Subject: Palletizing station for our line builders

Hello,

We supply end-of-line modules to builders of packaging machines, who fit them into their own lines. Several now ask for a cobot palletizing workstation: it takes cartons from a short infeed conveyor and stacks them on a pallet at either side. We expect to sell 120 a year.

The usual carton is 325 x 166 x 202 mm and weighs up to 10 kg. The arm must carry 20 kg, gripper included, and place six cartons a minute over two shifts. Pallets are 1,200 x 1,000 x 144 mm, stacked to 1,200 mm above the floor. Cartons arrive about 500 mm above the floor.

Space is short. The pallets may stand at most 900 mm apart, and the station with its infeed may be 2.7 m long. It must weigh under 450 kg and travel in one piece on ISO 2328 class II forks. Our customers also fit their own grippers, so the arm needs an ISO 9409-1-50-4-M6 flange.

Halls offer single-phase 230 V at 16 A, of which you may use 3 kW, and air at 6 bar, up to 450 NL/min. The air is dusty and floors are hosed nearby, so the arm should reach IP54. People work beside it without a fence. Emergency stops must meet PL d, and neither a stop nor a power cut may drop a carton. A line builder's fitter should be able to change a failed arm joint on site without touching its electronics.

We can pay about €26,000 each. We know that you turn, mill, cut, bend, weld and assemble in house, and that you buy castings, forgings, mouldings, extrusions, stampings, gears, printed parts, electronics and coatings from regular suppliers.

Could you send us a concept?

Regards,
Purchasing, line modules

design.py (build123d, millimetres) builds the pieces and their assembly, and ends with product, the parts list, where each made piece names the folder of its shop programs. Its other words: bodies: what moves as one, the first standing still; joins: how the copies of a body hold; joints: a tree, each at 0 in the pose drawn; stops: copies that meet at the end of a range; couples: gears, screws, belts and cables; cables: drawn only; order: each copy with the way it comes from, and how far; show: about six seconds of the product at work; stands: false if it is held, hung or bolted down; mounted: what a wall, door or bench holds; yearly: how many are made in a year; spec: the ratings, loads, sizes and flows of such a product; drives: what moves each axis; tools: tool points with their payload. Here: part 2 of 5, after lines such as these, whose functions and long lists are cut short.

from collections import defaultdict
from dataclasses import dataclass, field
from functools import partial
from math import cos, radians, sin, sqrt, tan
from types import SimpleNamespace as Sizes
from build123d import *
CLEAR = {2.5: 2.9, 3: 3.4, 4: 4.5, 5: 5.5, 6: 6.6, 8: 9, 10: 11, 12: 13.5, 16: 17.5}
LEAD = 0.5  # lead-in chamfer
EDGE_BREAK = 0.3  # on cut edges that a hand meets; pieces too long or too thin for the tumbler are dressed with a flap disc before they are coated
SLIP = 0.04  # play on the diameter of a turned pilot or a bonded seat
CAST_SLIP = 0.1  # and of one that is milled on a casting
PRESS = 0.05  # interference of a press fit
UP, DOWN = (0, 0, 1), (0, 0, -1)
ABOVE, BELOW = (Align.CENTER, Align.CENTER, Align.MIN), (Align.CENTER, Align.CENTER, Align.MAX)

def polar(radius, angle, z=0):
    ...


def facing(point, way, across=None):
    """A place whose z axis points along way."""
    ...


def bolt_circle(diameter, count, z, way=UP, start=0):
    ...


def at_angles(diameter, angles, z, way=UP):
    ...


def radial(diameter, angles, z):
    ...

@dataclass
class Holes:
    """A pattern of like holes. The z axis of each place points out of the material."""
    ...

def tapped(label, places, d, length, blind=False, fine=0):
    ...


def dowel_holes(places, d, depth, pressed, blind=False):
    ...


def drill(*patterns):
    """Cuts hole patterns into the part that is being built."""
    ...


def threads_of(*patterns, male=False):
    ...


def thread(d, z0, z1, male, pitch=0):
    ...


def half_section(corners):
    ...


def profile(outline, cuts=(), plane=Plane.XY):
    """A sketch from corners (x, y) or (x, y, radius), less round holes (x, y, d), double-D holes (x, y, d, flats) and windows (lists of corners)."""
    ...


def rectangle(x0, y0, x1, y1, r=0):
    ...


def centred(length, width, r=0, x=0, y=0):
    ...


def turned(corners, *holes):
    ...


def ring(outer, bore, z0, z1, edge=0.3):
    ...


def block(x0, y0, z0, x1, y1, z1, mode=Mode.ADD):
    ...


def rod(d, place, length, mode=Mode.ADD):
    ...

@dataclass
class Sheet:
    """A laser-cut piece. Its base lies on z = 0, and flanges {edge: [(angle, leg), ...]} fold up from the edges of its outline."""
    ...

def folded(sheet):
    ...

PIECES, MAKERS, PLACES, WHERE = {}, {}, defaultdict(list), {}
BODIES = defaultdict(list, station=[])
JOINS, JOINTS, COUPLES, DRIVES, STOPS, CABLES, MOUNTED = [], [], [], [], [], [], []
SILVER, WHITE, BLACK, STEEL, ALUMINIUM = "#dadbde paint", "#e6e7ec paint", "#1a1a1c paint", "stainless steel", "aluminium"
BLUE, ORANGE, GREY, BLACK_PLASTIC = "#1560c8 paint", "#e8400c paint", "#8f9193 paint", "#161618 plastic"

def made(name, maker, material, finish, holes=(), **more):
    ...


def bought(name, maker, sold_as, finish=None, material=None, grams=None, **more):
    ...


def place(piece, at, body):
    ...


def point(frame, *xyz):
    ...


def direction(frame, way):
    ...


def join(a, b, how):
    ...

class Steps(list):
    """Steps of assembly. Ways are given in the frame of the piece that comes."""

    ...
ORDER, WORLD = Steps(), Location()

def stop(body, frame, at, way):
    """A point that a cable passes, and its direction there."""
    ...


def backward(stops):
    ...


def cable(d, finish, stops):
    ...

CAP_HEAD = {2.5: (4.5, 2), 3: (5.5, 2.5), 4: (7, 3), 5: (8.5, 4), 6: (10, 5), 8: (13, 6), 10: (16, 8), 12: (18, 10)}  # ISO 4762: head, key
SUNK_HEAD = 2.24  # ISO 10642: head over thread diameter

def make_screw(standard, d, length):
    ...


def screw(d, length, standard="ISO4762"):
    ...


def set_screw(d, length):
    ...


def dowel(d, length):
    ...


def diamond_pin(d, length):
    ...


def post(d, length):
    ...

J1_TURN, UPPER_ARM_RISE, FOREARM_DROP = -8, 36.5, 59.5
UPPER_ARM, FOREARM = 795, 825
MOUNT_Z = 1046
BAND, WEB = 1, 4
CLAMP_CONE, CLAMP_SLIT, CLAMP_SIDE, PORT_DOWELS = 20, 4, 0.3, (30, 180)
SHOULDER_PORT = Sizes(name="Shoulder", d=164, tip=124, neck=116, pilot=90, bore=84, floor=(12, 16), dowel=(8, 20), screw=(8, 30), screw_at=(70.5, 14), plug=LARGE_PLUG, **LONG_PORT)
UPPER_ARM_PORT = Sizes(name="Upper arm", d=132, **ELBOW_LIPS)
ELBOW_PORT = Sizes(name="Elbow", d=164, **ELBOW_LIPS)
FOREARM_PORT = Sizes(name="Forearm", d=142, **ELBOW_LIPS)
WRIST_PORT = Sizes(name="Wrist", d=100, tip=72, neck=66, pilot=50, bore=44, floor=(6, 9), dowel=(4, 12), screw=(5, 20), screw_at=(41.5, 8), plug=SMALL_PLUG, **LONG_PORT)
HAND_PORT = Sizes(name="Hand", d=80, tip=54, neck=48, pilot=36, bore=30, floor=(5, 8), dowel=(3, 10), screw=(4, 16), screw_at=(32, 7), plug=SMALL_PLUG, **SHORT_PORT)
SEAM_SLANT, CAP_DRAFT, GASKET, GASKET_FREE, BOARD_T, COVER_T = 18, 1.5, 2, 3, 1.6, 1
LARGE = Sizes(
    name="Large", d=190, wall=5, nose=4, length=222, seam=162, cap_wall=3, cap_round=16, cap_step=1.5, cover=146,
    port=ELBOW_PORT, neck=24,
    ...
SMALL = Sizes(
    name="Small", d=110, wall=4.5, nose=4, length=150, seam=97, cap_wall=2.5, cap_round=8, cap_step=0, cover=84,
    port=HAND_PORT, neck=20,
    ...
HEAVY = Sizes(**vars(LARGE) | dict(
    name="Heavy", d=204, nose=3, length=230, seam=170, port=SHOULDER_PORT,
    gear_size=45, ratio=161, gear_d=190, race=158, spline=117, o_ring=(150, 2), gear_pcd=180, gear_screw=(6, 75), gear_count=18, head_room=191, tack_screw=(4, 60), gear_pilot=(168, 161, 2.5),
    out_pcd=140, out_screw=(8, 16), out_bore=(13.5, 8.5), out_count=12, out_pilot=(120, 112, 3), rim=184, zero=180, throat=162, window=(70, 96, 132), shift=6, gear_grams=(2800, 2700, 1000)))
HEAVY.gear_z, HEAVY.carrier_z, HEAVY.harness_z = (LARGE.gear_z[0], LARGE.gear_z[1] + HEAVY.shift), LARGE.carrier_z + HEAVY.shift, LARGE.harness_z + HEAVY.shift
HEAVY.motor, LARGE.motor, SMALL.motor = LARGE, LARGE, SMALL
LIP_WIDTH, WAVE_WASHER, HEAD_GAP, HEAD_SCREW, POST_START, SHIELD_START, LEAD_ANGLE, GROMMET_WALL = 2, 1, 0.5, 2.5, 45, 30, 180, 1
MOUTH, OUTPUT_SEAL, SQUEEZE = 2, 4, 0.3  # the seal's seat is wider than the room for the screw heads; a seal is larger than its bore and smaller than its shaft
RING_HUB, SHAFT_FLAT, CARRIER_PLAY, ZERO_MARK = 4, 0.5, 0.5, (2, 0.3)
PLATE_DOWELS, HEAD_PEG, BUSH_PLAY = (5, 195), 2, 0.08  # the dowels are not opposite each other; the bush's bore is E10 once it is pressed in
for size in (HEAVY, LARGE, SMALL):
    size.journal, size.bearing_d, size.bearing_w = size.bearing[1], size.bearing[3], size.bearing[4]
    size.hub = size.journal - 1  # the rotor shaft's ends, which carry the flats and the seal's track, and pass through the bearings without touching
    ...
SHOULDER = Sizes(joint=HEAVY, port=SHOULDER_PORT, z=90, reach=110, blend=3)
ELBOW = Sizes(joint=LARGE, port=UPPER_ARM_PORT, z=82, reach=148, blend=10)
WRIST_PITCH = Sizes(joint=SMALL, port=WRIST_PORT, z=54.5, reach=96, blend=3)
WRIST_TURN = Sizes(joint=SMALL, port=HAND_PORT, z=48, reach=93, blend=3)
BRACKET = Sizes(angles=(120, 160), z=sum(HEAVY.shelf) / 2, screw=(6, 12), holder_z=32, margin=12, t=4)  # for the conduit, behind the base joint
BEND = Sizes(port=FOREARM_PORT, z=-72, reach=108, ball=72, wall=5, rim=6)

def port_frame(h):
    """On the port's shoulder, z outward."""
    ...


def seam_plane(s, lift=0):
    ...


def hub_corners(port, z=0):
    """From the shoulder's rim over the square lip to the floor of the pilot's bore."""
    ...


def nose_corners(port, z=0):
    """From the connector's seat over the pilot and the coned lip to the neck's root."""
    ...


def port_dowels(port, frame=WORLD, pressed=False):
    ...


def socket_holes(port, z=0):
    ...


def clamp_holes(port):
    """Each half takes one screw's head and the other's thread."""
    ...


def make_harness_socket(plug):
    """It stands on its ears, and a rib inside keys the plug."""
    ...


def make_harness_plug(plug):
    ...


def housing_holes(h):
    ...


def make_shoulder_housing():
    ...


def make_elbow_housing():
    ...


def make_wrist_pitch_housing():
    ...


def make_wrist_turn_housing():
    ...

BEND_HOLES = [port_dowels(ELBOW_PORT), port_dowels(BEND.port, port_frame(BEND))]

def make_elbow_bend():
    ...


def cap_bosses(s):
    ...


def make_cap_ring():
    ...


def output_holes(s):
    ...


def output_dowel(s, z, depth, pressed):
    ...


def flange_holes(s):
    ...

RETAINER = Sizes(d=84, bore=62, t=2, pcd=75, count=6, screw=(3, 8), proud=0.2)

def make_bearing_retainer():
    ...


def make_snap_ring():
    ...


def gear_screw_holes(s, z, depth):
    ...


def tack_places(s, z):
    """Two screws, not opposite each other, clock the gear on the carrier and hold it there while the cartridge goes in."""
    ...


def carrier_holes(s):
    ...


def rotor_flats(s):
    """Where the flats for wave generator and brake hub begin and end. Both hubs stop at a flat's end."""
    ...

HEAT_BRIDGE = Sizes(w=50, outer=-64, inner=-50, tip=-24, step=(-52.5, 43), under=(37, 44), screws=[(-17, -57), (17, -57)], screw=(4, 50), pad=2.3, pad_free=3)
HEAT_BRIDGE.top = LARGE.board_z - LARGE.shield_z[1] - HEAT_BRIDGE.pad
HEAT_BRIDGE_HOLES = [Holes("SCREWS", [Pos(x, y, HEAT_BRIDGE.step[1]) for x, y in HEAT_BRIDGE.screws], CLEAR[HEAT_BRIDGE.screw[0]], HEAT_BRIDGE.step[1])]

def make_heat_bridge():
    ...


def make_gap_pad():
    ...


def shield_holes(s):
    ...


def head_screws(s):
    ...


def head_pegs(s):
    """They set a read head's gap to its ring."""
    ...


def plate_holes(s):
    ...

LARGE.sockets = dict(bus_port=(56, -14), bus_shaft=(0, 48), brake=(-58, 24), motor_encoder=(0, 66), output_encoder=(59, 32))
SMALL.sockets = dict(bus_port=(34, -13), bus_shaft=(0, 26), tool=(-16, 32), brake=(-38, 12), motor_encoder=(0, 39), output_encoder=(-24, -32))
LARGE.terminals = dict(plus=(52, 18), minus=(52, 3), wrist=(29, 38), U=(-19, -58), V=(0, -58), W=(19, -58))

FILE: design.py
SMALL.terminals = dict(plus=(32, 12), minus=(32, 1), U=(-11, -37), V=(0, -37), W=(11, -37))
TERMINAL = 7  # high, with its ring lugs


# The harness grip is screwed to the board. A cable tie draws the leads into the corner of its saddle, so that their twist ends there, short of lugs and plug.
# A joint's "saddle" is the side of the grip's square window, and the length of the saddle's legs
GRIP = Sizes(foot=1.2, wall=1.5, height=4, boss=(5, 6), screw=(2.2, 6.5), pilot=1.8, hole=2.4)
TIE = Sizes(w=2.5, t=1, bite=0.15, head=(4, 3.6))


def grip_screws(s):
    return [(way * s.grip_screw, way * s.grip_screw) for way in (-1, 1)]


def on_saddle(s, u, v):
    """A place measured from the saddle's corner along its two legs."""
    return (u - s.saddle[0] / 2, s.saddle[0] / 2 - v)


def saddle_outline(s):
    leg, back = s.saddle[1], -GRIP.wall
    return [(*on_saddle(s, u, v), r) for u, v, r in ((0, 0, 0), (leg, 0, 0), (leg, back, 1), (back, back, 2), (back, leg, 1), (0, leg, 0))]


def gripped(s, wires):
    """The middles of the leads in a saddle: the 48 V pair lies on its legs, and wedges the bus cable into its corner."""
    r, bus = wires[0] / 2, wires[-1] / 2
    out = bus + 2 * sqrt(r * bus)
    return [on_saddle(s, u, v) for u, v in ((out, r), (r, out), (bus, bus))][-len(wires):]


def harness_grip(s):
    window, (boss, high) = s.saddle[0], GRIP.boss
    with BuildPart() as piece:
        with BuildSketch():
            RectangleRounded(s.grip + 4, s.grip + 4, 2)
            SlotCenterPoint((0, 0), grip_screws(s)[1], boss + 1)
            Rectangle(window, window, mode=Mode.SUBTRACT)
        extrude(amount=GRIP.foot)
        extrude(profile(saddle_outline(s)), GRIP.height, dir=UP)
        with Locations(*grip_screws(s)):
            Cylinder(boss / 2, high, align=ABOVE)
            Cylinder(GRIP.pilot / 2, high, align=ABOVE, mode=Mode.SUBTRACT)
    return piece.part


def make_harness_grip_10():
    return harness_grip(LARGE)


def make_harness_grip_6():
    return harness_grip(SMALL)


def make_harness_tie(s, wires):
    """As drawn tight round the saddle, and a little into the leads' jackets."""
    leads = [(Vector(spot), d / 2 - TIE.bite) for spot, d in zip(gripped(s, wires), wires)]
    front = max(spot.dot(Vector(polar(1, -45))) + r for spot, r in leads)
    with BuildSketch() as held:
        add(profile(saddle_outline(s)))
        for spot, r in leads:
            with Locations(spot):
                Circle(r)
        make_hull()
    with BuildPart() as piece:
        with BuildSketch():
            add(held.sketch)
            offset(amount=TIE.t)
            add(held.sketch, mode=Mode.SUBTRACT)
        extrude(amount=TIE.w, dir=UP)
        with Locations(Rot(0, 0, -45)):
            block(front + TIE.t / 2, -TIE.head[0] / 2, 0, front + TIE.head[0], TIE.head[0] / 2, TIE.head[1])
    return piece.part


def board_holes(s):
    posts = [(*polar(s.post_pcd / 2, POST_START + 90 * k)[:2], s.post + 0.3) for k in range(4)]
    return posts + [(0, 0, s.grip + 2 * GROMMET_WALL), (*polar(s.lead_hole[0], LEAD_ANGLE)[:2], s.lead_hole[1]), *[(x, y, GRIP.hole) for x, y in grip_screws(s)]]


def drive_board(s):
    with BuildPart() as piece:
        with BuildSketch():
            Circle(s.board / 2)
            split(bisect_by=Plane.YZ.offset(s.board_flat), keep=Keep.BOTTOM)
            for x, y, d in board_holes(s) + [(x, y, s.terminal_hole) for x, y in s.terminals.values()]:
                with Locations((x, y)):
                    Circle(d / 2, mode=Mode.SUBTRACT)
        extrude(amount=BOARD_T)
    return piece.part


def make_large_drive_board():
    return drive_board(LARGE)


def make_small_drive_board():
    return drive_board(SMALL)


# Bought parts of a joint, in the joint's own frame
def race_corners(s, d):
    middle = sum(s.gear_z) / 2 - 1
    return [(d, middle - s.roller), (d + 2 * s.roller, middle), (d, middle + s.roller)]


def make_flexspline(s):
    """The hat-shaped flexspline with the crossed roller bearing's outer ring. Its back has a ground seat for the motor's pilot, and the O-ring's groove."""
    (front, back), (seat, cord), cup, (pilot, recess, reach) = s.gear_z, s.o_ring, s.spline - s.gear_size / 20, s.gear_pilot
    groove = lambda outer, inner, depth: [(outer, back), (outer, back - depth), (inner, back - depth), (inner, back)]
    corners = [(s.race, front), (s.gear_d - CAST_SLIP, front, LEAD), (s.gear_d - CAST_SLIP, back, LEAD), *groove(pilot, recess - 0.6, reach + 0.3), *groove(seat + 2.8 * cord, seat, 0.78 * cord),
               (cup, back), (cup, s.cam_z[0]), (s.spline, s.cam_z[0]), (s.spline, back - s.brim), (s.race, back - s.brim), *race_corners(s, s.race)[::-1]]
    return turned(corners, gear_screw_holes(s, front, back - front), Holes("", tack_places(s, front), CLEAR[s.tack_screw[0]], back - front))


def spline_holes(s):
    return tapped("OUTPUT", bolt_circle(s.out_pcd, s.out_count, s.out_z, DOWN), s.out_screw[0], 2.2 * s.out_screw[0] + 1)


def make_circular_spline(s):
    """The circular spline with the crossed roller bearing's inner ring, and the ground seat for the flange's pilot."""
    back, d, bore, pilot, floor = s.gear_z[1] - s.brim - 1, s.race - 0.1, s.spline + 0.1, s.out_pilot[0], s.out_z + s.out_pilot[2] + 0.5
    corners = [(bore, floor), (pilot, floor), (pilot, s.out_z, 0.3), (d, s.out_z, LEAD), *race_corners(s, d), (d, back), (bore, back)]
    return turned(corners, spline_holes(s), output_dowel(s, s.out_z, s.out_pin[1] / 2 + 1, False))


def add_flat(s, z0, z1):
    """The flat in a hub's bore, for the rotor shaft."""
    block(s.hub / 2 - s.flat + SLIP / 2, -s.hub / 4, z0, s.hub / 2, s.hub / 4, z1)


def set_screw_hole(hub, flat, screw_size, z):
    """From a hub's outside to the flat of its shaft."""
    return tapped("", radial(hub, [0], z), screw_size[0], hub / 2 - flat)


def set_screw_at(flat, screw_size, z):
    return facing((flat + screw_size[1], 0, z), (1, 0, 0), UP)


def cam_screw(s):
    return (s.hub / 2 - s.flat, s.cam_screw, sum(s.cam_z[1:]) / 2)


def make_wave_generator(s):
    (front, cam, hub), d = s.cam_z, s.spline - s.gear_size / 20 - 0.1
    with BuildPart() as piece:
        revolve(half_section([(s.hub, front), (d, front, LEAD), (d, cam, LEAD), (s.cam_hub, cam), (s.cam_hub, hub), (s.hub, hub, 0.3)]), Axis.Z)
        add_flat(s, *rotor_flats(s)[0])
        drill(set_screw_hole(s.cam_hub, *cam_screw(s)))
    return piece.part


def make_stator(s):
    (d, bore), (outer, inner), (z0, z1, z2, z3) = s.stator, s.winding, s.stator_z
    return turned([(inner, z0, 2), (outer, z0, 2), (outer, z1), (d - SLIP, z1, 0.3), (d - SLIP, z2), (outer, z2), (outer, z3, 2), (inner, z3, 2), (inner, z2), (bore, z2), (bore, z1), (inner, z1)])


ROTOR_WHEEL = Sizes(rim=7, hub=3, web=6)  # the large motor's magnets and their yoke are a rim, which a web carries on the hub


def make_rotor_magnets(s):
    d, (front, back), w = s.stator[1] - 2 * s.air_gap, s.stator_z[1:3], ROTOR_WHEEL
    with BuildPart() as piece:
        revolve(half_section(ring(d, s.rotor_seat, front, back)), Axis.Z)
        if s is LARGE:
            depth = (back - front - w.web) / 2
            for z in (front, back - depth):
                revolve(half_section(ring(d - 2 * w.rim, s.rotor_seat + 2 * w.hub, z, z + depth)), Axis.Z, mode=Mode.SUBTRACT)
    return piece.part


def brake_holes(s):
    return Holes("BRAKE SCREWS", bolt_circle(s.brake_pcd, 3, s.shield_z[1] + s.brake[1]), CLEAR[s.brake_screw[0]], s.brake[1], counterbore=(CAP_HEAD[s.brake_screw[0]][0] + 0.5, 6))


def make_brake(s):
    """Magnet body, armature and counterplate, with the room for the friction disc between them."""
    z, (d, height), disc, bore = s.shield_z[1], s.brake, s.brake_pcd - 8, s.hub + 7
    with BuildPart() as piece:
        revolve(half_section([(bore, z), (d, z), (d, z + height, LEAD), (bore, z + height), (bore, z + 7), (disc, z + 7), (disc, z + 3), (bore, z + 3)]), Axis.Z)
        block(-d, -s.lead_hole[1] / 2, z, s.lead_hole[1] / 2 - s.lead_hole[0], s.lead_hole[1] / 2, z + height, Mode.SUBTRACT)  # way for the motor leads
        drill(brake_holes(s))
    return piece.part


def spline_teeth(s, width, z0, z1, mode):
    with PolarLocations(s.hub / 2 + 3, 12, 15), Locations((0, 0, z0)):
        Box(2 - 0.2 * (mode == Mode.ADD), width, z1 - z0, align=ABOVE, mode=mode)


def make_brake_hub(s):
    """Splined; it lies between the end of the rotor's flat and the encoder ring."""
    with BuildPart() as piece:
        revolve(half_section(ring(s.hub + 6, s.hub, s.shield_z[1] + 0.5, s.motor_ring_z)), Axis.Z)
        add_flat(s, rotor_flats(s)[1][0], s.motor_ring_z)
        spline_teeth(s, 3, s.shield_z[1], s.motor_ring_z, Mode.SUBTRACT)
    return piece.part


def make_brake_disc(s):
    """It floats on the hub's splines, so that the armature presses both of its faces."""
    z0, z1 = s.shield_z[1] + 3.1, s.shield_z[1] + 6.9
    with BuildPart() as piece:
        revolve(half_section(ring(s.brake_pcd - 9, s.hub + 6.2, z0, z1, 0.1)), Axis.Z)
        spline_teeth(s, 2.9, z0, z1, Mode.ADD)
    return piece.part


def ring_screw(s, flat):
    return (flat, s.ring_screw, s.encoder[1] - RING_HUB / 2)


def ring_hub(s, bore):
    return bore + 2 * s.ring_screw[1] - 1


def make_encoder_ring(s, bore, flat):
    """The magnetic track, and behind it the hub with the set screw."""
    (d, height), hub = s.encoder, ring_hub(s, bore)
    return turned([(bore, 0), (d, 0, 0.3), (d, height - RING_HUB, 0.3), (hub, height - RING_HUB), (hub, height), (bore, height)], set_screw_hole(hub, *ring_screw(s, flat)))


def fit_encoder_ring(steps, s, kind, sold_as, bore, flat, at, body):
    hole = set_screw_hole(ring_hub(s, bore), *ring_screw(s, flat))
    steps.put(bought(f"{s.name} {kind} encoder ring", partial(make_encoder_ring, s, bore, flat), f"{sold_as} {s.encoder[0]} x {bore} with hub", "#3a3a40 plastic", "steel", s.grams["ring"], threads=threads_of(hole)), at, body)
    steps.put(set_screw(*s.ring_screw), at * set_screw_at(*ring_screw(s, flat)), body, travel=12, then=[direction(at, (0, 0, 60))])


def head_holes(s):
    return tapped("READ HEAD", [facing((x, y, 0), DOWN) for x, y in head_screws(s)], HEAD_SCREW, 6)


def make_read_head(s):
    with BuildPart() as piece:
        extrude(profile(centred(s.head[1], s.head[0], 1, 0, s.head_r)), s.encoder[1] + 1)
        with Locations(*head_pegs(s)):
            Cylinder(HEAD_PEG / 2, HEAD_PEG, align=BELOW)
        chamfer(piece.edges().group_by(Axis.Z)[0], 0.3)
        drill(head_holes(s))
    return piece.part


def bearing_rings(bore, race, d, width):
    """The balls are a ridge on the inner ring, which runs in the outer ring's groove"""
    balls = lambda at: [(at, width / 4), (at + width / 2, width / 2), (at, 3 * width / 4)]
    inner, outer = ring(race, bore, 0, width), ring(d, race + 0.1, 0, width)
    return inner[:2] + balls(race) + inner[2:], outer + balls(race + 0.1)[::-1]


def make_lip_seal(shaft, d, width):
    """A rubber case with its lip on the shaft. Its back is at z = 0, and its open side faces the grease."""
    wall, case, lip = (d - shaft) / 2, d + SQUEEZE, shaft - SQUEEZE
    return turned([(shaft + wall / 2, 0), (case, 0, 0.4), (case, width, 0.4), (d - wall / 2, width), (d - wall / 2, width / 3), (shaft + 0.8 * wall, width / 3), (shaft + wall / 2, width - 1), (lip, width - 1), (lip, width - 1.5)])


def make_v_ring(s):
    """It grips the output shaft, and its lip runs on the rotor's nose."""
    d, face, width, lip = s.shaft[0], s.cam_z[0] + SQUEEZE / 2, s.cam_z[0] - s.out_z, (s.rotor_bore + s.hub) / 2 - s.flat
    bore = round(0.975 * d, 1)
    return turned([(bore, s.out_z), (d + 4, s.out_z), (d + 5, face - 0.45 * width), (d + 2.5, face - 0.35 * width), (lip + 1, face - 0.7), (lip + 0.5, face), (lip - 0.5, face), (bore, face - 0.25 * width)])


def make_o_ring(bore, cord):
    with BuildPart() as piece:
        Torus((bore + cord) / 2, cord / 2)
    return piece.part


def o_ring(bore, cord):
    return bought(f"O-ring {bore}", partial(make_o_ring, bore, cord), f"ORING {bore}x{cord}")


def lip_seal(shaft, d, width):
    return bought(f"Lip seal {shaft}x{d}", partial(make_lip_seal, shaft, d, width), f"rotary shaft seal {shaft} x {d} x {width}, NBR", "black rubber", "rubber NBR")


def grommet(bore, wall, name="Grommet", sold_as="rubber grommet"):
    """z = 0 on the face that its collar lies on."""
    d = bore + 2 * GROMMET_WALL
    corners = [(bore, -wall - 2), (d - 1, -wall - 2), (d + 0.8, -wall - 0.3), (d + 0.8, -wall), (d, -wall), (d, 0), (d + 2.5, 0), (d + 2.5, 1.2), (bore, 1.2, 0.4)]
    return bought(f"{name} {bore}", partial(turned, corners), f"{sold_as} {bore} for a {d} mm hole in {wall} mm plate", "black rubber", "rubber NBR")


def seam_band(port, finish):
    corners = ring(port.d, port.d - 2 * BAND, CLAMP_SIDE, port.length - CLAMP_SIDE, 0.2)
    name = f"{'Black' if finish == 'black rubber' else 'Silver'} seam band {port.d}"
    return bought(name, partial(turned, corners), f"flat elastic sealing band, {port.length - 2 * CLAMP_SIDE:g} wide and {BAND} thick, made 4 % under its seat of {port.d - 2 * BAND}", finish, "rubber EPDM")


# The leads that run through each joint's shaft, by their diameters
BUNDLES = {"Shoulder": LARGE.wire, "Elbow": SMALL.wire, "Wrist": SMALL.wire, "Tool": SMALL.wire[2:]}


def fit_nose(steps, port, frame, body, nose):
    """The dowels and the harness connector of a port. Its plug belongs to the lead from the hub's side, and is pushed on just before the port is closed"""
    plug, seat = port.plug, frame * facing((0, 0, port.length), DOWN, (1, 0, 0))
    for copy in steps.each(dowel(*port.dowel), frame, [p * Pos(0, 0, -port.dowel[1] / 2) for p in port_dowels(port, pressed=True).places], body):
        join(copy, nose, "press")
    sold = f"keyed and latched connector pair with cable grips, 2 x {plug.amps} A and 5 signal poles"
    steps.unit([(bought(f"{plug.name} harness {name}", partial(maker, plug), sold, "#e0a020 plastic", "PA6 V0", plug.amps / 4), body) for name, maker in (("socket", make_harness_socket), ("plug", make_harness_plug))], seat)
    steps.each(screw(*plug.screw), frame, [p * Pos(0, 0, plug.ears[2]) for p in socket_holes(port).places], body)


def fasten(steps, port, frame, body, hub, nose, finish="#d2d3d6 plastic"):
    """The two halves of a port's clamp, their screws, and the band over them."""
    holes, sides = clamp_holes(port), [frame, frame * Rot(0, 0, 180)]
    half = made(f"{port.name} clamp", globals()[f"make_{port.name.lower().replace(' ', '_')}_clamp"], "aluminium 7075-T6", ALUMINIUM, holes)
    for at in sides:
        copy = steps.put(half, at, body, (0, 1, 0), port.d / 2)
        join(copy, hub, "clamp")
        join(copy, nose, "clamp")
    for at in sides:
        steps.each(screw(*port.screw), at, [facing((*port.screw_at, port.length / 2), (0, 1, 0))], body, 80)
    steps.wind(seam_band(port, finish), frame, body, "opened")  # it is stretched over the joint and stays so


def build_joint(axis, h, housing_piece, frame, out_frame, body, out_body, bundle, cap_ring=False):
    """One joint: body carries its housing, out_body its output flange, and the bundle runs through its shaft. Gives its steps, and the copies that drive it and that its ports join."""
    s, m, rotor, rear = h.joint, h.joint.motor, f"{axis} rotor", frame * Pos(0, 0, h.joint.shift)
    n, g, at = m.name, m.grams, lambda z: frame * Pos(0, 0, z)
    own = lambda size, name, material, finish, holes=(): made(f"{size.name} {name}", globals()[f"make_{size.name.lower()}_{name.replace(' ', '_')}"], material, finish, holes)
    code, bore, race, d, width = s.bearing
    bearing = [(bought(f"Bearing {code} {name} ring", partial(turned, corners), f"BEARING {code}" if code == "6805" else f"deep groove ball bearing {code}-2RS, {bore} x {d} x {width}", STEEL, "bearing steel 100Cr6"), on)
               for name, corners, on in zip(("inner", "outer"), bearing_rings(bore, race, d, width), (rotor, body))]

    core, shaft_steps, shield_steps, plate_steps, flange_steps, board_steps, steps = (Steps() for _ in range(7))
    carrier = core.put(own(s, "motor carrier", "aluminium 6061-T6", ALUMINIUM, carrier_holes(s)), frame, body)
    join(core.put(dowel(*s.dowel), frame * Pos(polar(s.gear_pcd / 2, 180, s.gear_z[1])), body, UP, 90), carrier, "press")
    front_inner, front_outer = core.unit(bearing, at(s.front_bearing), UP, 90)
    join(front_outer, carrier, "press")
    if m is LARGE:
        core.put(made("Bearing retainer", make_bearing_retainer, "stainless steel 304", STEEL), at(s.front_bearing + width), body, UP, 80)
        core.each(screw(*RETAINER.screw, "ISO7380"), at(s.front_bearing + width), bolt_circle(RETAINER.pcd, RETAINER.count, RETAINER.t), body, 80)
    sold = f"frameless servo motor {s.stator[0]} mm, 48 V, {s.rating}"
    stator = core.put(bought(f"{n} stator", partial(make_stator, m), sold, "copper", "electrical steel M270-35A", g["stator"]), rear, body, UP, 80)
    join(stator, carrier, "glue")
    shaft = shaft_steps.put(own(m, "rotor shaft", "steel C45", "blackened steel"), rear, rotor)
    magnets = shaft_steps.put(bought(f"{n} rotor magnets", partial(make_rotor_magnets, m), sold, "nickel", "steel", g["magnets"]), rear, rotor, UP, 110)
    join(magnets, shaft, "glue")
    core.group(f"{axis} rotor set", shaft_steps, frame, UP, 140)
    if m is LARGE:
        snap_ring = bought("Snap ring", make_snap_ring, f"snap ring SW {s.journal}, a circlip without lugs", "blackened steel", "spring steel", flexible=True)
        join(core.put(snap_ring, at(s.front_bearing), rotor, DOWN, 70), shaft, "snap")
    join(core.put(lip_seal(s.hub, *s.seal), at(s.gear_z[1] + s.seal[1]) * Rot(180, 0, 0), body, UP, 70), carrier, "press")  # back first, over a fitting sleeve that covers the flat
    rear_inner, _ = core.unit(bearing, at(s.rear_bearing))  # its outer ring slides in the shield, under the wave washer
    join(front_inner, shaft, "press")
    join(rear_inner, shaft, "press")
    spring = bought(f"{n} wave washer", partial(turned, ring(d - 0.5, s.spring_bore, 0, WAVE_WASHER, 0.1)), f"bearing preload wave washer {d} mm, {s.spring_free} free and {WAVE_WASHER} fitted, {s.preload} N", "blackened steel", "spring steel")
    core.put(spring, at(s.rear_bearing + width), body)
    shield = shield_steps.put(own(m, "end shield", "aluminium 6061-T6", ALUMINIUM, shield_holes(m)), rear, body)
    for copy in shield_steps.each(dowel(*s.plate_dowel), frame, at_angles(s.plate_dowel_pcd, PLATE_DOWELS, s.plate_z + s.plate - s.plate_dowel[1]), body):
        join(copy, shield, "press")
    core.group(f"{axis} shield set", shield_steps, frame, UP, 60)
    core.each(screw(*s.shield_screw), rear, shield_holes(m)[0].places, body)
    sold = f"spring-applied brake, 24 V coil, {s.brake_torque} N m"
    core.unit([(bought(f"{n} brake", partial(make_brake, m), sold, "blackened steel", "steel", g["brake"]), body), (bought(f"{n} brake hub", partial(make_brake_hub, m), sold, STEEL, "steel", g["hub"]), rotor),
               (bought(f"{n} brake disc", partial(make_brake_disc, m), sold, "#6b5a45 plastic", "steel", g["disc"]), rotor)], rear)
    core.each(screw(*s.brake_screw), rear, brake_holes(m).seats, body)
    fit_encoder_ring(core, m, "motor", "magnetic encoder ring", s.hub, s.hub / 2 - s.flat, at(s.motor_ring_z), rotor)
    core.each(post(s.post, s.posts[0]), rear, shield_holes(m)[1].places, body)

    plate = plate_steps.put(own(m, "encoder plate", "aluminium 6061-T6", ALUMINIUM), rear, body)
    top, journal = m.plate_z + m.plate, m.shaft[1] + BUSH_PLAY
    bush = [(journal, m.plate_z, 0.3), (m.bush + PRESS, m.plate_z, 0.3), (m.bush + PRESS, top + 0.01), (m.bush + 5, top + 0.01), (m.bush + 5, top + 1), (journal, top + 1)]
    join(plate_steps.put(bought(f"{n} support bush", partial(turned, bush), f"flanged polymer plain bearing {m.shaft[1]} x {m.bush}", "#d8c66a plastic", "acetal (POM)"), rear, body), plate, "press")  # the encoder ring keeps it in
    join(plate_steps.put(grommet(m.lead_hole[1], m.plate), rear * plate_holes(m)[2].places[0], body), plate, "snap")
    head = bought(f"{n} read head", partial(make_read_head, m), f"magnetic encoder read head for a {m.encoder[0]} mm ring, 5 V, 19 bit, with batteryless turn counter and two locating pegs", "#1f5a32 plastic", "PA6-GF30", g["head"], threads=threads_of(head_holes(m)))
    for seat in (at(s.plate_z) * Rot(0, 180, 0), at(s.plate_z + s.plate) * Rot(0, 0, s.head_turn)):
        plate_steps.put(head, seat, body)
        plate_steps.each(screw(HEAD_SCREW, 8), seat, [p * Pos(0, 0, s.plate) for p in head_holes(m).places], body)
    core.group(f"{axis} encoder set", plate_steps, frame, UP, 40)
    core.each(post(s.post, s.posts[1]), rear, plate_holes(m)[0].places, body)

    sold = f"strain wave reducer size {s.gear_size}, {s.ratio}:1, hollow hat type with crossed roller bearing"
    cam = core.put(bought(f"{s.name} wave generator", partial(make_wave_generator, s), sold, STEEL, "alloy steel 42CrMo4", s.gear_grams[2], threads=threads_of(set_screw_hole(s.cam_hub, *cam_screw(s)))), frame, rotor, DOWN, 70)
    core.put(set_screw(*s.cam_screw), frame * set_screw_at(*cam_screw(s)), rotor, travel=90)
    core.put(o_ring(*s.o_ring), at(s.gear_z[1] - 0.39 * s.o_ring[1]), body, DOWN)
    flexspline = place(bought(f"{s.name} flexspline", partial(make_flexspline, s), sold, STEEL, "alloy steel 42CrMo4", s.gear_grams[0]), frame, body)
    spline = place(bought(f"{s.name} circular spline", partial(make_circular_spline, s), sold, "blackened steel", "alloy steel 42CrMo4", s.gear_grams[1], threads=threads_of(spline_holes(s))), out_frame, out_body)
    core.step([flexspline, spline], frame, DOWN, 70)
    core.each(screw(*s.tack_screw), frame, tack_places(s, s.gear_z[0]), body, 70)

    shell = steps.put(housing_piece, frame, body)
    steps.group(f"{axis} cartridge", core, frame, DOWN, s.length)
    steps.each(screw(*s.gear_screw), frame, gear_screw_holes(s, s.gear_z[0], 0).places, body, 90)
    join(steps.put(lip_seal(s.rim, s.head_room + MOUTH, OUTPUT_SEAL), frame, body, DOWN, 30), shell, "press")  # a thin section, made to order
    flange = flange_steps.put(own(s, "output flange", "aluminium 6061-T6", ALUMINIUM, flange_holes(s)), out_frame, out_body)
    join(flange_steps.put(diamond_pin(*s.out_pin), out_frame * Rot(0, 0, 180 / s.out_count) * Pos(s.out_pcd / 2, 0, s.out_z - s.out_pin[1] / 2), out_body), flange, "press")
    tube = flange_steps.put(own(s, "output shaft", "aluminium 6061-T6", ALUMINIUM), out_frame * Rot(0, 0, 180), out_body)
    join(tube, flange, "glue")  # they come out as one, once the encoder ring is off
    v_ring = bought(f"V-ring {m.shaft[0]}", partial(make_v_ring, m), f"V-ring seal {m.shaft[0]}, NBR, 1 mm wider free than fitted", "black rubber", "rubber NBR")  # keeps the gear's grease out of the rotor's bore
    join(flange_steps.put(v_ring, out_frame * Pos(0, 0, s.shift), out_body, UP, s.length), tube, "press")
    fit_nose(flange_steps, s.port, out_frame * Pos(0, 0, -s.neck), out_body, flange)
    steps.group(f"{axis} output", flange_steps, frame, DOWN, s.length)
    steps.each(screw(*s.out_screw), out_frame, output_holes(s).seats, out_body)
    fit_encoder_ring(steps, m, "output", "absolute magnetic encoder ring", s.shaft[2], s.shaft[2] / 2 - SHAFT_FLAT, WHERE[tube] * Pos(0, 0, s.out_ring_z), out_body)
    if m is LARGE:
        bridge = steps.put(made("Heat bridge", make_heat_bridge, "aluminium 6063-T6", ALUMINIUM), at(s.shield_z[1]), body, UP, 80)
        steps.each(screw(*HEAT_BRIDGE.screw), at(s.shield_z[1]), HEAT_BRIDGE_HOLES[0].places, body)
        pad = bought("Gap pad", make_gap_pad, f"self-adhesive thermal gap pad {HEAT_BRIDGE.pad_free} mm, putty type for 10 to 50 % squeeze, 6 W/m K, insulating", "#7aa6c8 rubber", "silicone")
        join(steps.put(pad, at(s.shield_z[1] + HEAT_BRIDGE.top), body), bridge, "glue")
    board_steps.put(own(m, "drive board", "FR4", "green plastic"), at(s.board_z), body)
    grip = board_steps.put(made(f"Harness grip {m.grip}", globals()[f"make_harness_grip_{m.grip}"], "PA12", "#e8e8e8 plastic"), at(s.board_z + BOARD_T), body)
    board_steps.each(screw(*GRIP.screw, "TAPPING"), at(s.board_z), [facing((x, y, 0), DOWN) for x, y in grip_screws(m)], body)
    steps.group(f"{axis} board set", board_steps, frame, UP, 60)
    tie = bought(f"{bundle} harness tie", partial(make_harness_tie, m, BUNDLES[bundle]), f"cable tie {TIE.w} x 100, heat stabilised, 80 N", BLACK_PLASTIC, "PA6")
    join(steps.wind(tie, at(s.board_z + BOARD_T + GRIP.foot), body, "tied"), grip, "tie")
    steps.each(post(s.post, s.posts[2]), frame, bolt_circle(s.post_pcd, 4, s.board_z + BOARD_T, UP, POST_START), body)
    join(steps.put(own(s, "cap gasket", "foam", "#c8c9cc plastic"), frame * Location(seam_plane(s)), body, UP, 110), shell, "glue")
    lid, length = steps.put(own(s, "cap", "ABS", BLACK_PLASTIC), frame, body, UP, 110), 2 * s.post + 2
    cap_screw = bought(f"Cap screw M{s.post}", partial(make_screw, "ISO7380", s.post, length), f"button head sealing screw M{s.post} x {length} with captive O-ring", "blackened steel", "steel", threads=[thread(s.post, 0, -length, True)])
    steps.each(cap_screw, frame, [p * Pos(0, 0, s.cap_wall) for p in cap_bosses(s)], body)
    cover = steps.put(own(m, "cap cover", "ABS", BLACK_PLASTIC), at(s.length - COVER_T), body)
    join(cover, lid, "glue")
    if cap_ring:
        join(steps.put(made("Cap ring", make_cap_ring, "aluminium 6061-T6", BLACK), at(s.length), body), cover, "glue")

    JOINTS.append({"name": rotor, "type": "hinge", "on": body, "moves": rotor, "at": point(frame, 0, 0, s.front_bearing + width / 2), "axis": direction(frame, UP)})
    joint_leads(m, rear, body)
    return steps, Sizes(stator=stator, magnets=magnets, cam=cam, flexspline=flexspline, spline=spline, size=s, frame=frame, housing=shell, flange=flange)


def joint_leads(s, frame, body):
    """Motor leads to their terminals, brake and encoder leads to their sockets. Ring lugs and plugs are left out"""
    at, top, x = partial(stop, body, frame), s.board_z + BOARD_T, -s.lead_hole[0]
    rim, socket = s.board / 2 + 2, s.sockets
    for k, (phase, finish) in enumerate(zip("UVW", ("#c0281e rubber", "#e0a020 rubber", "#1446b4 rubber"))):
        (a, b, _), (u, v) = polar(0.6 * s.phase_wire, 240 + 120 * k), s.terminals[phase]
        over = (0.6 * (x + a) + 0.4 * u, 0.6 * b + 0.4 * v, top + TERMINAL + 2 * s.phase_wire)
        cable(s.phase_wire, finish, [at((x + a, b, s.stator_z[3]), UP), at((x + a, b, top + 2), UP), at(over, (u - x, v, 0)), at((u, v + 4, top + TERMINAL + s.phase_wire / 2), (u - x, v, -5))])
    bx, by = socket["brake"]
    out = Vector(bx, by).normalized()
    outside = lambda r, z: tuple(out * r + Vector(0, 0, z))
    for dy, finish in ((-1, "#e0a020 rubber"), (1, "black rubber")):
        lead = partial(stop, body, frame * Pos(0, dy, 0))
        cable(1.5, finish, [lead(outside(s.brake[0] / 2, s.plate_z - 14), out), lead(outside(rim, s.board_z - 4), UP), lead(outside(rim, top + 2), UP), lead((bx, by, top + 9), -out)])
    for name, turn, z in (("motor_encoder", 0, s.plate_z - 4), ("output_encoder", s.head_turn, s.plate_z + s.plate + 4)):
        back, out, lift = Vector(polar(1, 90 + turn)), Vector(socket[name]).normalized(), Vector(0, 0, z)
        way = [at(back * (s.head_r + s.head[0] / 2) + lift, back), at((back + out).normalized() * (rim - 7) + lift, out - back * 0.7)]
        cable(1.5, "#e8e8e8 rubber", [*way, at(outside(rim, z + 7), UP), at(outside(rim, top + 2), UP), at((*socket[name], top + 9), -out)])


HARNESS = ("#c0281e rubber", "black rubber", "#7a3fa0 rubber")  # 48 V, its return, and the bus


def bundled(wire, d):
    """Where a lead of the harness lies beside the other two."""
    return polar(0.6 * d, (40, -80, 160)[wire])[:2]


def through_shaft(s, frame, body, out_body, bundle, wire, plus="plus", socket="bus_shaft"):
    """A harness lead from the flange's connector up the hollow shaft and through the board's grip to its terminal or socket. It twists between connector and grip."""
    wires, top, m = BUNDLES[bundle], s.board_z + BOARD_T, s.motor
    (x, y), d, is_bus = gripped(m, wires)[wire], wires[wire], wire == len(wires) - 1
    u, v = m.sockets[socket] if is_bus else m.terminals[(plus, "minus")[wire]]
    tied, way = top + GRIP.foot + TIE.w, Vector(u - x, v - y).normalized()
    end = Vector(u, v, tied + 3 * d if is_bus else top + TERMINAL + d / 2) - way * 4
    return [stop(out_body, frame, (x, y, s.floor), UP), *[stop(body, frame, (x, y, z), UP) for z in (s.board_z - 5, tied)], stop(body, frame, Vector(x, y, tied + 3 * d) + way * 3 * d, way), stop(body, frame, end, way)]


def into_plug(port, frame, body, wire):
    """The end of a harness lead that comes from the hub's side."""
    return stop(body, frame, (*bundled(wire, LARGE.wire[0]), port.length - sum(port.plug.heights)), UP)


def through_port(h, frame, body, wire):
    """A harness lead from its terminal or socket round the board, down beside the motor and out of the window to the port's plug."""
    s, m, at = h.joint, h.joint.motor, partial(stop, body, frame)
    (u, v), bend, plug = (m.terminals["plus"], m.terminals["minus"], m.sockets["bus_port"])[wire], 3.5 * max(s.wire), h.port.plug
    x, y, high = (s.carrier + s.d) / 4 - s.wall / 2, (1 - wire) * (s.wire[0] + 0.5), s.board_z + BOARD_T + TERMINAL + s.wire[0] * (0.5 if wire < 2 else 1.5)
    sideways = at((h.reach + h.port.length - plug.heights[0] - plug.heights[1] / 2, y, h.z + plug.body[0] / 2), DOWN)  # where the barrel stands close behind the plug
    end = sideways if h is SHOULDER else into_plug(h.port, frame * port_frame(h), body, wire)
    return [at((u + 2, v, high), (1, 0, 0)), at((x, v, high - bend), DOWN), at((x, y, s.harness_z + bend), DOWN), at((x + bend, y, s.harness_z), (1, 0, 0)), end]

# Foot
FOOT = Sizes(d=224, flange=20, height=93, room=150, pcd=194, screw=(10, 35), dowel=(8, 20), way=14, port=SHOULDER_PORT)
FOOT_SECTION = [(FOOT.room, 0, 1), (FOOT.d, 0, 1), (FOOT.d, FOOT.flange, 2), (FOOT.port.d + 10, FOOT.flange), (FOOT.port.d, FOOT.flange + 8), *hub_corners(FOOT.port, FOOT.height)[:-1],
                (FOOT.port.pilot, FOOT.height - FOOT.port.floor[0]), (FOOT.room, FOOT.height - FOOT.port.floor[1], 2)]
FOOT_DOWELS = [polar(FOOT.pcd / 2, a)[:2] for a in (90, 210)]
# A ribbed rubber plug shuts the harness hole, with a tight hole for each lead. Its z runs inward from the foot's rim
HARNESS_SEAL = Sizes(d=FOOT.way, length=12, collar=(17, 1.5), rib=(15.5, 3), ribs=(3, 8), spacing=6, at=facing((0, -FOOT.d / 2, FOOT.flange / 2), (0, 1, 0), (1, 0, 0)))
FOOT_HOLES = [Holes("FOOT SCREWS", bolt_circle(FOOT.pcd, 6, FOOT.flange), CLEAR[FOOT.screw[0]], FOOT.flange),
              dowel_holes([Pos(x, y, FOOT.flange) for x, y in FOOT_DOWELS], FOOT.dowel[0], FOOT.flange, False),
              port_dowels(FOOT.port, Pos(0, 0, FOOT.height)),
              Holes("HARNESS", [facing((0, -FOOT.d / 2, FOOT.flange / 2), (0, -1, 0))], FOOT.way, (FOOT.d - FOOT.room) / 2 + 1)]


def make_foot():
    return turned(FOOT_SECTION, *FOOT_HOLES)


def make_harness_seal():
    s, (collar, t), (rib, width) = HARNESS_SEAL, HARNESS_SEAL.collar, HARNESS_SEAL.rib
    ribs = [corner for z in s.ribs for corner in ((s.d, z - width / 3), (rib, z), (s.d, z + 2 * width / 3))]
    leads = [Holes("LEAD", [Pos(*bundled(wire, s.spacing), s.length)], d - SQUEEZE, s.length + t) for wire, d in enumerate(LARGE.wire)]
    return turned([(0, -t), (collar, -t, LEAD), (collar, 0), (s.d, 0), *ribs, (s.d, s.length, LEAD), (0, s.length)], *leads)


# Tubes and their collars. shape: the outside from the band to the collar's end, as (diameter, z)
# The tubes' ends are turned, and bonded into the collars; the screws are unevenly spaced, and clock them
TUBE_WALL, TUBE_SKIM, SOCKET, BOND, TUBE_END_GAP, TUBE_SCREW, TUBE_SCREW_BACK, TUBE_SCREWS, SCREW_SINK = 4, 1, 34, 0.1, 0.3, (4, 10), 8, (45, 135, 215, 325), 0.3
SHOULDER_COLLAR = Sizes(port=SHOULDER_PORT, tube=110, shape=[(164, 22), (120, 52), (120, 68)])
UPPER_ARM_COLLAR = Sizes(port=UPPER_ARM_PORT, tube=110, shape=[(132, 34), (120, 56), (120, 74)])
FOREARM_COLLAR = Sizes(port=FOREARM_PORT, tube=90, shape=[(142, 22), (100, 48), (100, 66)])
WRIST_COLLAR = Sizes(port=WRIST_PORT, tube=90, shape=[(106, 22), (106, 32), (100, 54), (100, 76)])


def collar_length(c):
    return c.shape[-1][1]


def collar_section(c):
    end, bore, seat, port, web = collar_length(c), c.tube - 2 * TUBE_WALL, c.tube - TUBE_SKIM + BOND, c.port, c.port.length + WEB
    flare = [(bore - 2 * (end - SOCKET - 2 - web), web), (bore, end - SOCKET - 2), (bore, end - SOCKET)]
    return [*flare, (seat, end - SOCKET), (seat, end, 0.8), (*c.shape[-1], 2), *c.shape[-2::-1], (port.d, port.length), *nose_corners(port)[::-1], (port.plug.way, port.length, LEAD), (port.plug.way, web, LEAD)]


def collar_holes(c):
    outer, d = c.shape[-1][0], TUBE_SCREW[0]
    socket = tapped("HARNESS SOCKET", socket_holes(c.port).places, c.port.plug.screw[0], WEB)
    return [port_dowels(c.port, pressed=True), socket,
            Holes("TUBE SCREWS", radial(outer, TUBE_SCREWS, collar_length(c) - TUBE_SCREW_BACK), CLEAR[d], (outer - c.tube + TUBE_SKIM) / 2 + 0.5, countersink=round(SUNK_HEAD * d + 2 * SCREW_SINK, 1))]


def collar(c):
    return turned(collar_section(c), *collar_holes(c))


def make_shoulder_collar():
    return collar(SHOULDER_COLLAR)


def make_upper_arm_collar():
    return collar(UPPER_ARM_COLLAR)


def make_forearm_collar():
    return collar(FOREARM_COLLAR)


def make_wrist_collar():
    return collar(WRIST_COLLAR)


def link_tube(span, first, last, flip):
    """z = 0 at the tube's first end. flip turns the first collar's frame into the last one's."""
    start, seat = collar_length(first) - SOCKET + TUBE_END_GAP, first.tube - TUBE_SKIM
    length, far = span - start - (collar_length(last) - SOCKET + TUBE_END_GAP), Pos(0, 0, span) * flip
    places = [Pos(0, 0, -start) * at * p for c, at in ((first, WORLD), (last, far)) for p in radial(seat, TUBE_SCREWS, collar_length(c) - TUBE_SCREW_BACK)]
    return Sizes(d=first.tube, span=span, start=start, length=length, first=first, last=last, far=far, holes=[tapped("COLLAR SCREWS", places, TUBE_SCREW[0], TUBE_WALL)])


UPPER_ARM_TUBE = link_tube(UPPER_ARM - SHOULDER.reach - ELBOW.reach, SHOULDER_COLLAR, UPPER_ARM_COLLAR, Rot(180, 0, 0))
FOREARM_TUBE = link_tube(FOREARM - BEND.reach - WRIST_PITCH.reach, FOREARM_COLLAR, WRIST_COLLAR, Rot(0, 180, 0))


def tube_section(t):
    bore, seat = t.d - 2 * TUBE_WALL, t.d - TUBE_SKIM
    return [(bore, 0), (seat, 0, LEAD), (seat, SOCKET), (t.d, SOCKET), (t.d, t.length - SOCKET), (seat, t.length - SOCKET), (seat, t.length, LEAD), (bore, t.length)]


def make_upper_arm_tube():
    return turned(tube_section(UPPER_ARM_TUBE), *UPPER_ARM_TUBE.holes)


def make_forearm_tube():
    return turned(tube_section(FOREARM_TUBE), *FOREARM_TUBE.holes)


# Tool flange, ISO 9409-1-50-4-M6; z = 0 on its face
ISO_FLANGE = Sizes(d=63, pcd=50, screw=6, recess=31.5, recess_depth=6, dowel=6, step=6, height=20)
TOOL_SOCKET = Sizes(d=8, pitch=1, z=13, angle=200)
TOOL_FLANGE_SECTION = [(ISO_FLANGE.recess, 0, LEAD), (ISO_FLANGE.d, 0, LEAD), (ISO_FLANGE.d, ISO_FLANGE.step), (HAND_PORT.d, ISO_FLANGE.step, 2), *hub_corners(HAND_PORT, ISO_FLANGE.height),
                       (28, hub_corners(HAND_PORT, ISO_FLANGE.height)[-1][1]), (28, ISO_FLANGE.recess_depth), (ISO_FLANGE.recess, ISO_FLANGE.recess_depth)]
TOOL_SOCKET_AT = facing(polar(HAND_PORT.d / 2, TOOL_SOCKET.angle, TOOL_SOCKET.z), polar(1, TOOL_SOCKET.angle))
TOOL_FLANGE_HOLES = [tapped("TOOL SCREWS", bolt_circle(ISO_FLANGE.pcd, 4, 0, DOWN, 45), ISO_FLANGE.screw, 11, True),
                     dowel_holes(at_angles(ISO_FLANGE.pcd, [90], 0, DOWN), ISO_FLANGE.dowel, 10, True, True),
                     port_dowels(HAND_PORT, Pos(0, 0, ISO_FLANGE.height)),
                     tapped("TOOL SOCKET", [TOOL_SOCKET_AT], TOOL_SOCKET.d, HAND_PORT.d / 2 - 13, fine=TOOL_SOCKET.pitch)]


def make_tool_flange():
    return turned(TOOL_FLANGE_SECTION, *TOOL_FLANGE_HOLES)


def make_tool_socket():
    return turned([(0, -12), (TOOL_SOCKET.d, -12, 0.5), (TOOL_SOCKET.d, 0), (11, 0), (11, 2, 0.5), (6, 2), (6, -4), (0, -4)])


# The chain of frames, from the foot to the tool
FOOT_AT = Pos(0, 0, MOUNT_Z)
FOOT_TOP = FOOT_AT * Pos(0, 0, FOOT.height)
OUT_1 = FOOT_TOP * Pos(0, 0, HEAVY.neck)
J1 = OUT_1 * Rot(0, 0, J1_TURN)
OUT_2 = J1 * port_frame(SHOULDER) * Pos(0, 0, HEAVY.neck)
J2 = OUT_2 * Rot(0, 0, 90 - UPPER_ARM_RISE)
UPPER_ARM_AT = J2 * port_frame(SHOULDER)
UPPER_ARM_END = UPPER_ARM_AT * UPPER_ARM_TUBE.far
J3 = UPPER_ARM_END * port_frame(ELBOW).inverse()
ELBOW_BENT = UPPER_ARM_RISE + FOREARM_DROP
OUT_3 = J3 * Rot(0, 0, 180 + ELBOW_BENT)
BEND_AT = OUT_3 * Pos(0, 0, -LARGE.neck)
FOREARM_AT = BEND_AT * port_frame(BEND)
FOREARM_END = FOREARM_AT * FOREARM_TUBE.far
J4 = FOREARM_END * port_frame(WRIST_PITCH).inverse()
OUT_4 = J4 * Rot(0, 0, FOREARM_DROP - 90)
J5 = OUT_4 * Pos(0, 0, -SMALL.neck) * port_frame(WRIST_TURN).inverse()
OUT_5 = J5 * Rot(0, 0, -180 - J1_TURN)
TOOL_AT = OUT_5 * Pos(0, 0, -SMALL.neck - ISO_FLANGE.height)
TOOL_TOP = TOOL_AT * Pos(0, 0, ISO_FLANGE.height)

# Conduit holders: a slotted steel strap round the tube, and a clip on it. (z along the tube from its first port, angle round it)
STRAP, STRAP_T, STRAP_SLOTS, CONDUIT, CLIP_STAND = 14, 1, (2.5, 7, 14), 25, 25  # the conduit's bore of 19 takes two 8 mm tubes
UPPER_ARM_STRAPS = [(78, 70), (444, 70)]
FOREARM_STRAPS = [(80, 130), (518, 130)]


def make_strap(d):
    with BuildPart() as piece:
        revolve(half_section(ring(d + 2 * STRAP_T, d, -STRAP / 2, STRAP / 2, 0.2)), Axis.Z)
        with PolarLocations(d / 2, STRAP_SLOTS[2], -125, 100):
            Box(4 * STRAP_T, *STRAP_SLOTS[:2], mode=Mode.SUBTRACT)
        with Locations(Rot(0, 0, -140)):
            block(d / 2 + STRAP_T / 2, -9, -STRAP / 2, d / 2 + 9, 9, STRAP / 2)  # worm housing
            rod(7, facing((d / 2 + 5, 9, 0), (0, 1, 0)), 7)
    return piece.part


def make_conduit_clip(d):
    centre = d / 2 + CLIP_STAND
    with BuildPart() as piece:
        block(d / 2 - 2, -10, -STRAP / 2, centre - 8, 10, STRAP / 2)
        rod(CONDUIT + 7, Pos(centre, 0, -STRAP / 2), STRAP)
        block(centre, -4, -STRAP / 2, centre + CONDUIT / 2 + 9, 4, STRAP / 2)  # latch
        rod(CONDUIT + 0.5, Pos(centre, 0, -STRAP / 2), STRAP, Mode.SUBTRACT)
        Cylinder(d / 2 + STRAP_T, STRAP, mode=Mode.SUBTRACT)
    return piece.part


CONDUIT_TIE = Sizes(w=4.8, t=1.5, bite=0.5, head=(6, 8), z=445, from_mouth=4)  # one on the forearm, and one that closes the conduit's mouth


def make_conduit_tie():
    tie, (out, across) = CONDUIT_TIE, CONDUIT_TIE.head
    with BuildPart() as piece:
        Cylinder(CONDUIT / 2 - tie.bite + tie.t, tie.w)
        block(0, -out / 2, -across / 2, CONDUIT / 2 + out, out / 2, across / 2)
        Cylinder(CONDUIT / 2 - tie.bite, across, mode=Mode.SUBTRACT)
    return piece.part


# The conduit bracket lies on the base joint's barrel with two facets. Its holder grips the conduit, which from there winds round the foot's neck, under the shoulder's sweep
FACET = (HEAVY.d / 2 - BRACKET.t) * tan(radians((BRACKET.angles[1] - BRACKET.angles[0]) / 2))
CONDUIT_HOLDER = Sizes(screws=(-22, 22), screw=5, t=4, h=20)
HOLDER_AT = facing(polar(HEAVY.d / 2 + BRACKET.t, BRACKET.angles[0], BRACKET.holder_z), polar(1, BRACKET.angles[0]), polar(1, BRACKET.angles[0] + 90))
CONDUIT_BRACKET = Sheet(BRACKET.t, rectangle(-FACET, -BRACKET.margin, FACET, BRACKET.z - BRACKET.holder_z + BRACKET.margin), {3: [(BRACKET.angles[1] - BRACKET.angles[0], FACET + BRACKET.margin)]}, BRACKET.t, HOLDER_AT * Rot(0, 180, 0))
CONDUIT_BRACKET.pierce(CLEAR[BRACKET.screw[0]], *[polar(HEAVY.d / 2, angle, BRACKET.z) for angle in BRACKET.angles])
CONDUIT_BRACKET.tap("HOLDER", CONDUIT_HOLDER.screw, direction(HOLDER_AT, UP), *[point(HOLDER_AT, x, 0, 0) for x in CONDUIT_HOLDER.screws])


def make_conduit_bracket():
    return folded(CONDUIT_BRACKET)


def make_conduit_anchor():
    a = CONDUIT_HOLDER
    with BuildPart() as piece:
        extrude(profile(centred(2 * a.screws[1] + 14, a.h, 3), [(x, 0, CLEAR[a.screw]) for x in a.screws]), a.t)
        block(-9, -a.h / 2, 0, 9, a.h / 2, CLIP_STAND)
        rod(CONDUIT + 7, facing((0, -a.h / 2, CLIP_STAND), (0, 1, 0)), a.h)
        rod(CONDUIT, facing((0, -a.h / 2, CLIP_STAND), (0, 1, 0)), a.h, Mode.SUBTRACT)
    return piece.part


def fit_conduit_anchor(steps, at, body, screw_length):
    steps.put(bought("Conduit anchor", make_conduit_anchor, f"conduit holder {CONDUIT} mm with a rib that locks in the corrugation", BLACK_PLASTIC, "PA6"), at, body)
    steps.each(screw(CONDUIT_HOLDER.screw, screw_length), at, [Pos(x, 0, CONDUIT_HOLDER.t) for x in CONDUIT_HOLDER.screws], body)


def build_link(name, t, frame, body, first, last, straps):
    """A tube with its collars, its conduit clips and the harness connectors at its ends. Gives its steps and the two collars."""
    steps, collars = Steps(), []
    tube = steps.put(made(f"{name} tube", globals()[f"make_{name.lower().replace(' ', '_')}_tube"], "aluminium 6061-T6", BLACK, t.holes), frame * Pos(0, 0, t.start), body)
    sold = f"worm-drive hose clip {t.d} mm with holder for {CONDUIT} mm conduit"
    parts = [(bought(f"Strap {t.d}", partial(make_strap, t.d), sold, STEEL, "stainless steel 304"), body), (bought(f"Conduit clip {t.d}", partial(make_conduit_clip, t.d), sold, BLACK_PLASTIC, "PA6"), body)]
    for (z, angle), way in zip(straps, (DOWN, UP)):
        join(steps.unit(parts, frame * Pos(0, 0, z) * Rot(0, 0, angle), way, 110)[0], tube, "clamp")
    for piece, c, at in ((first, t.first, frame), (last, t.last, frame * t.far)):
        collars.append(steps.put(made(piece, globals()["make_" + piece.lower().replace(" ", "_")], "aluminium 6061-T6", BLACK, collar_holes(c)), at, body, DOWN))
        join(collars[-1], tube, "glue")
        tube_screw = bought("Tube screw", partial(make_screw, "ISO10642", *TUBE_SCREW), "ISO10642 M{}x{}".format(*TUBE_SCREW), "blackened steel")
        steps.each(tube_screw, at, [p * Pos(0, 0, -SCREW_SINK) for p in collar_holes(c)[2].places], body, 20)
        fit_nose(steps, c.port, at, body, collars[-1])
    return steps, collars


def drive(name, j, on, moves, span, rated, peak, speed):
    axis = direction(j.frame, UP)
    JOINTS.insert(len(DRIVES), {"name": name, "type": "hinge", "on": on, "moves": moves, "at": point(j.frame, 0, 0, sum(j.size.gear_z) / 2), "axis": axis, "range": span})
    housing_moves = j.flexspline in BODIES[moves]
    COUPLES.append({"follows": f"{name} rotor", "drive": name, "ratio": -j.size.ratio if housing_moves else j.size.ratio, "between": [j.cam, j.flexspline if housing_moves else j.spline], "unit": True})
    DRIVES.append({"joint": name, "by": [j.stator, j.magnets], "rated": rated, "peak": peak, "speed": speed, "brake": True})


def build_arm():
    cast = lambda name, maker, holes: made(name, maker, "aluminium A356", SILVER, holes)
    shoulder_housing = cast("Shoulder housing", make_shoulder_housing, housing_holes(SHOULDER))
    foot = ORDER.put(made("Foot", make_foot, "aluminium 6061-T6", ALUMINIUM, FOOT_HOLES), FOOT_AT)
    ORDER.each(screw(*FOOT.screw), FOOT_AT, FOOT_HOLES[0].places)
    seal = bought("Harness seal", make_harness_seal, f"push-in cable sealing grommet for a {FOOT.way} mm hole and three leads, IP54", "black rubber", "rubber NBR")
    join(ORDER.put(seal, FOOT_AT * HARNESS_SEAL.at, way=DOWN, travel=20), foot, "press")

    steps, j1 = build_joint("J1", SHOULDER, shoulder_housing, J1, OUT_1, "shoulder", "station", "Shoulder", True)
    steps.put(sheet_piece("Conduit bracket", CONDUIT_BRACKET, "mild steel S235", SILVER), J1 * CONDUIT_BRACKET.at, "shoulder", DOWN)
    steps.each(screw(*BRACKET.screw), J1, radial(HEAVY.d + 2 * BRACKET.t, BRACKET.angles, BRACKET.z), "shoulder")
    fit_conduit_anchor(steps, J1 * HOLDER_AT, "shoulder", CONDUIT_HOLDER.t + BRACKET.t)
    ORDER.group("base joint", steps, J1, UP, 60)
    fasten(ORDER, SHOULDER_PORT, FOOT_TOP, "station", foot, j1.flange)
    steps, j2 = build_joint("J2", SHOULDER, shoulder_housing, J2, OUT_2, "upper arm", "shoulder", "Shoulder", True)
    ORDER.group("shoulder joint", steps, J2, UP, 60)
    fasten(ORDER, SHOULDER_PORT, J1 * port_frame(SHOULDER), "shoulder", j1.housing, j2.flange)
    steps, collars = build_link("Upper arm", UPPER_ARM_TUBE, UPPER_ARM_AT, "upper arm", "Shoulder collar", "Upper arm collar", UPPER_ARM_STRAPS)
    ORDER.group("upper arm link", steps, UPPER_ARM_AT, UP, 60)
    fasten(ORDER, SHOULDER_PORT, UPPER_ARM_AT, "upper arm", j2.housing, collars[0], "black rubber")

    steps, j3 = build_joint("J3", ELBOW, cast("Elbow housing", make_elbow_housing, housing_holes(ELBOW)), J3, OUT_3, "upper arm", "forearm", "Elbow")
    ORDER.group("elbow joint", steps, UPPER_ARM_END, DOWN, 60)
    fasten(ORDER, UPPER_ARM_PORT, UPPER_ARM_END, "upper arm", j3.housing, collars[1], "black rubber")
    bend = ORDER.put(cast("Elbow bend", make_elbow_bend, BEND_HOLES), BEND_AT, "forearm", DOWN)
    fasten(ORDER, ELBOW_PORT, BEND_AT, "forearm", bend, j3.flange)
    steps, collars = build_link("Forearm", FOREARM_TUBE, FOREARM_AT, "forearm", "Forearm collar", "Wrist collar", FOREARM_STRAPS)
    ORDER.group("forearm link", steps, FOREARM_AT, UP, 60)
    fasten(ORDER, FOREARM_PORT, FOREARM_AT, "forearm", bend, collars[0], "black rubber")

    steps, j4 = build_joint("J4", WRIST_PITCH, cast("Wrist pitch housing", make_wrist_pitch_housing, housing_holes(WRIST_PITCH)), J4, OUT_4, "forearm", "wrist", "Wrist")
    ORDER.group("wrist pitch joint", steps, FOREARM_END, DOWN, 60)
    fasten(ORDER, WRIST_PORT, FOREARM_END, "forearm", j4.housing, collars[1], "black rubber")
    steps, j5 = build_joint("J5", WRIST_TURN, cast("Wrist turn housing", make_wrist_turn_housing, housing_holes(WRIST_TURN)), J5, OUT_5, "wrist", "tool", "Tool")
    ORDER.group("wrist turn joint", steps, OUT_4, DOWN, 60)
    fasten(ORDER, HAND_PORT, J5 * port_frame(WRIST_TURN), "wrist", j5.housing, j4.flange)
    steps, tool_flange = build_gripper()
    ORDER.group("gripper", steps, TOOL_AT, DOWN, 60)
    fasten(ORDER, HAND_PORT, TOOL_TOP, "tool", tool_flange, j5.flange)

    # Torques are motor x ratio x 0.75, within the gears' average and peak limits; at these speeds the motors turn 3,000 rpm and need 41 V of the 48.
    # The large motor's rated 6.4 N m ask 15.7 kPa of its air gap, 87 across and 34 long, which a shut joint bears for long.
    # The retractor pays the conduit out for J1's turn each way. J2, J4 and J5 have the controller's standard limit about their zero, and its zones keep the arm off cabinet and conveyor
    about = lambda zero, limit: [zero - limit, zero + limit]
    drive("J1", j1, "station", "shoulder", about(0, 360), 770, 1150, 110)
    drive("J2", j2, "shoulder", "upper arm", about(UPPER_ARM_RISE - 90, 175), 770, 1150, 110)
    drive("J3", j3, "upper arm", "forearm", about(-ELBOW_BENT, 168), 480, 720, 178)
    drive("J4", j4, "forearm", "wrist", about(0, 175), 52, 105, 178)
    drive("J5", j5, "wrist", "tool", about(0, 175), 52, 105, 178)

    # The harness goes from board to board, with a connector at every port; a fuse on the elbow's board guards the wrists' thinner pair
    for wire, finish in enumerate(HARNESS):
        (x, y), large, small = bundled(wire, LARGE.wire[0]), partial(cable, LARGE.wire[wire], finish), partial(cable, SMALL.wire[wire], finish)
        along = lambda t, frame, body: [stop(body, frame, (x, y, z), UP) for z in (t.first.port.length, t.span - t.last.port.length)]
        inlet = [stop("station", FOOT_AT * HARNESS_SEAL.at, (*bundled(wire, HARNESS_SEAL.spacing), z), UP) for z in (-38, 52)]
        large([*inlet, into_plug(SHOULDER_PORT, FOOT_TOP, "station", wire)])
        large(through_shaft(HEAVY, J1, "shoulder", "station", "Shoulder", wire))
        large(through_port(SHOULDER, J1, "shoulder", wire))
        large(through_shaft(HEAVY, J2, "upper arm", "shoulder", "Shoulder", wire))
        large(through_port(SHOULDER, J2, "upper arm", wire))
        large(along(UPPER_ARM_TUBE, UPPER_ARM_AT, "upper arm"))
        large(through_port(ELBOW, J3, "upper arm", wire))
        small(through_shaft(LARGE, J3, "upper arm", "forearm", "Elbow", wire, "wrist"))
        small(backward([into_plug(ELBOW_PORT, BEND_AT, "forearm", wire)]) + [into_plug(FOREARM_PORT, FOREARM_AT, "forearm", wire)])
        small(along(FOREARM_TUBE, FOREARM_AT, "forearm"))
        small(through_port(WRIST_PITCH, J4, "forearm", wire))
        small(through_shaft(SMALL, J4, "forearm", "wrist", "Wrist", wire))
        small(through_port(WRIST_TURN, J5, "wrist", wire))
    tool_lead = partial(cable, *BUNDLES["Tool"], "#b9bbbd rubber")
    tool_lead(through_shaft(SMALL, J5, "wrist", "tool", "Tool", 0, socket="tool"))
    tool_lead([stop("tool", TOOL_TOP, (*polar(5, TOOL_SOCKET.angle + 180)[:2], 0), DOWN), *[stop("tool", TOOL_AT * TOOL_SOCKET_AT, (0, 0, z), UP) for z in (-32, -12)]])


# ================================================================ the gripper; z = 0 on the tool flange
STEM = Sizes(length=155, d=38, bore=24, top=12, foot=86, foot_t=12.5, pcd=74, screw=6, access=11, dowel=(6, 16), dowels=(22.5, 157.5))
STEM_SECTION = [(STEM.bore, 4), (ISO_FLANGE.recess - SLIP, 4, LEAD), (ISO_FLANGE.recess - SLIP, 0), (ISO_FLANGE.d, 0, LEAD), (ISO_FLANGE.d, -STEM.top, EDGE_BREAK), (STEM.d, -STEM.top),
                (STEM.d, STEM.foot_t - STEM.length), (STEM.foot, STEM.foot_t - STEM.length, EDGE_BREAK), (STEM.foot, -STEM.length, LEAD), (STEM.bore, -STEM.length)]
STEM_FOOT = STEM.foot_t - STEM.length
STEM_HOLES = [Holes("FLANGE SCREWS", bolt_circle(ISO_FLANGE.pcd, 4, -STEM.top, DOWN, 45), CLEAR[ISO_FLANGE.screw], STEM.top),
              dowel_holes(at_angles(ISO_FLANGE.pcd, [90], 0), ISO_FLANGE.dowel, STEM.top, False),
              Holes("BRIDGE SCREWS", bolt_circle(STEM.pcd, 4, STEM_FOOT), CLEAR[STEM.screw], STEM.foot_t),
              Holes("ACCESS", bolt_circle(ISO_FLANGE.pcd, 4, -STEM.length, DOWN, 45), STEM.access, STEM.foot_t),  # for the flange screws and their driver
              dowel_holes(at_angles(STEM.pcd, STEM.dowels, -STEM.length, DOWN), STEM.dowel[0], STEM.foot_t, False)]


def make_stem():
    return turned(STEM_SECTION, *STEM_HOLES)
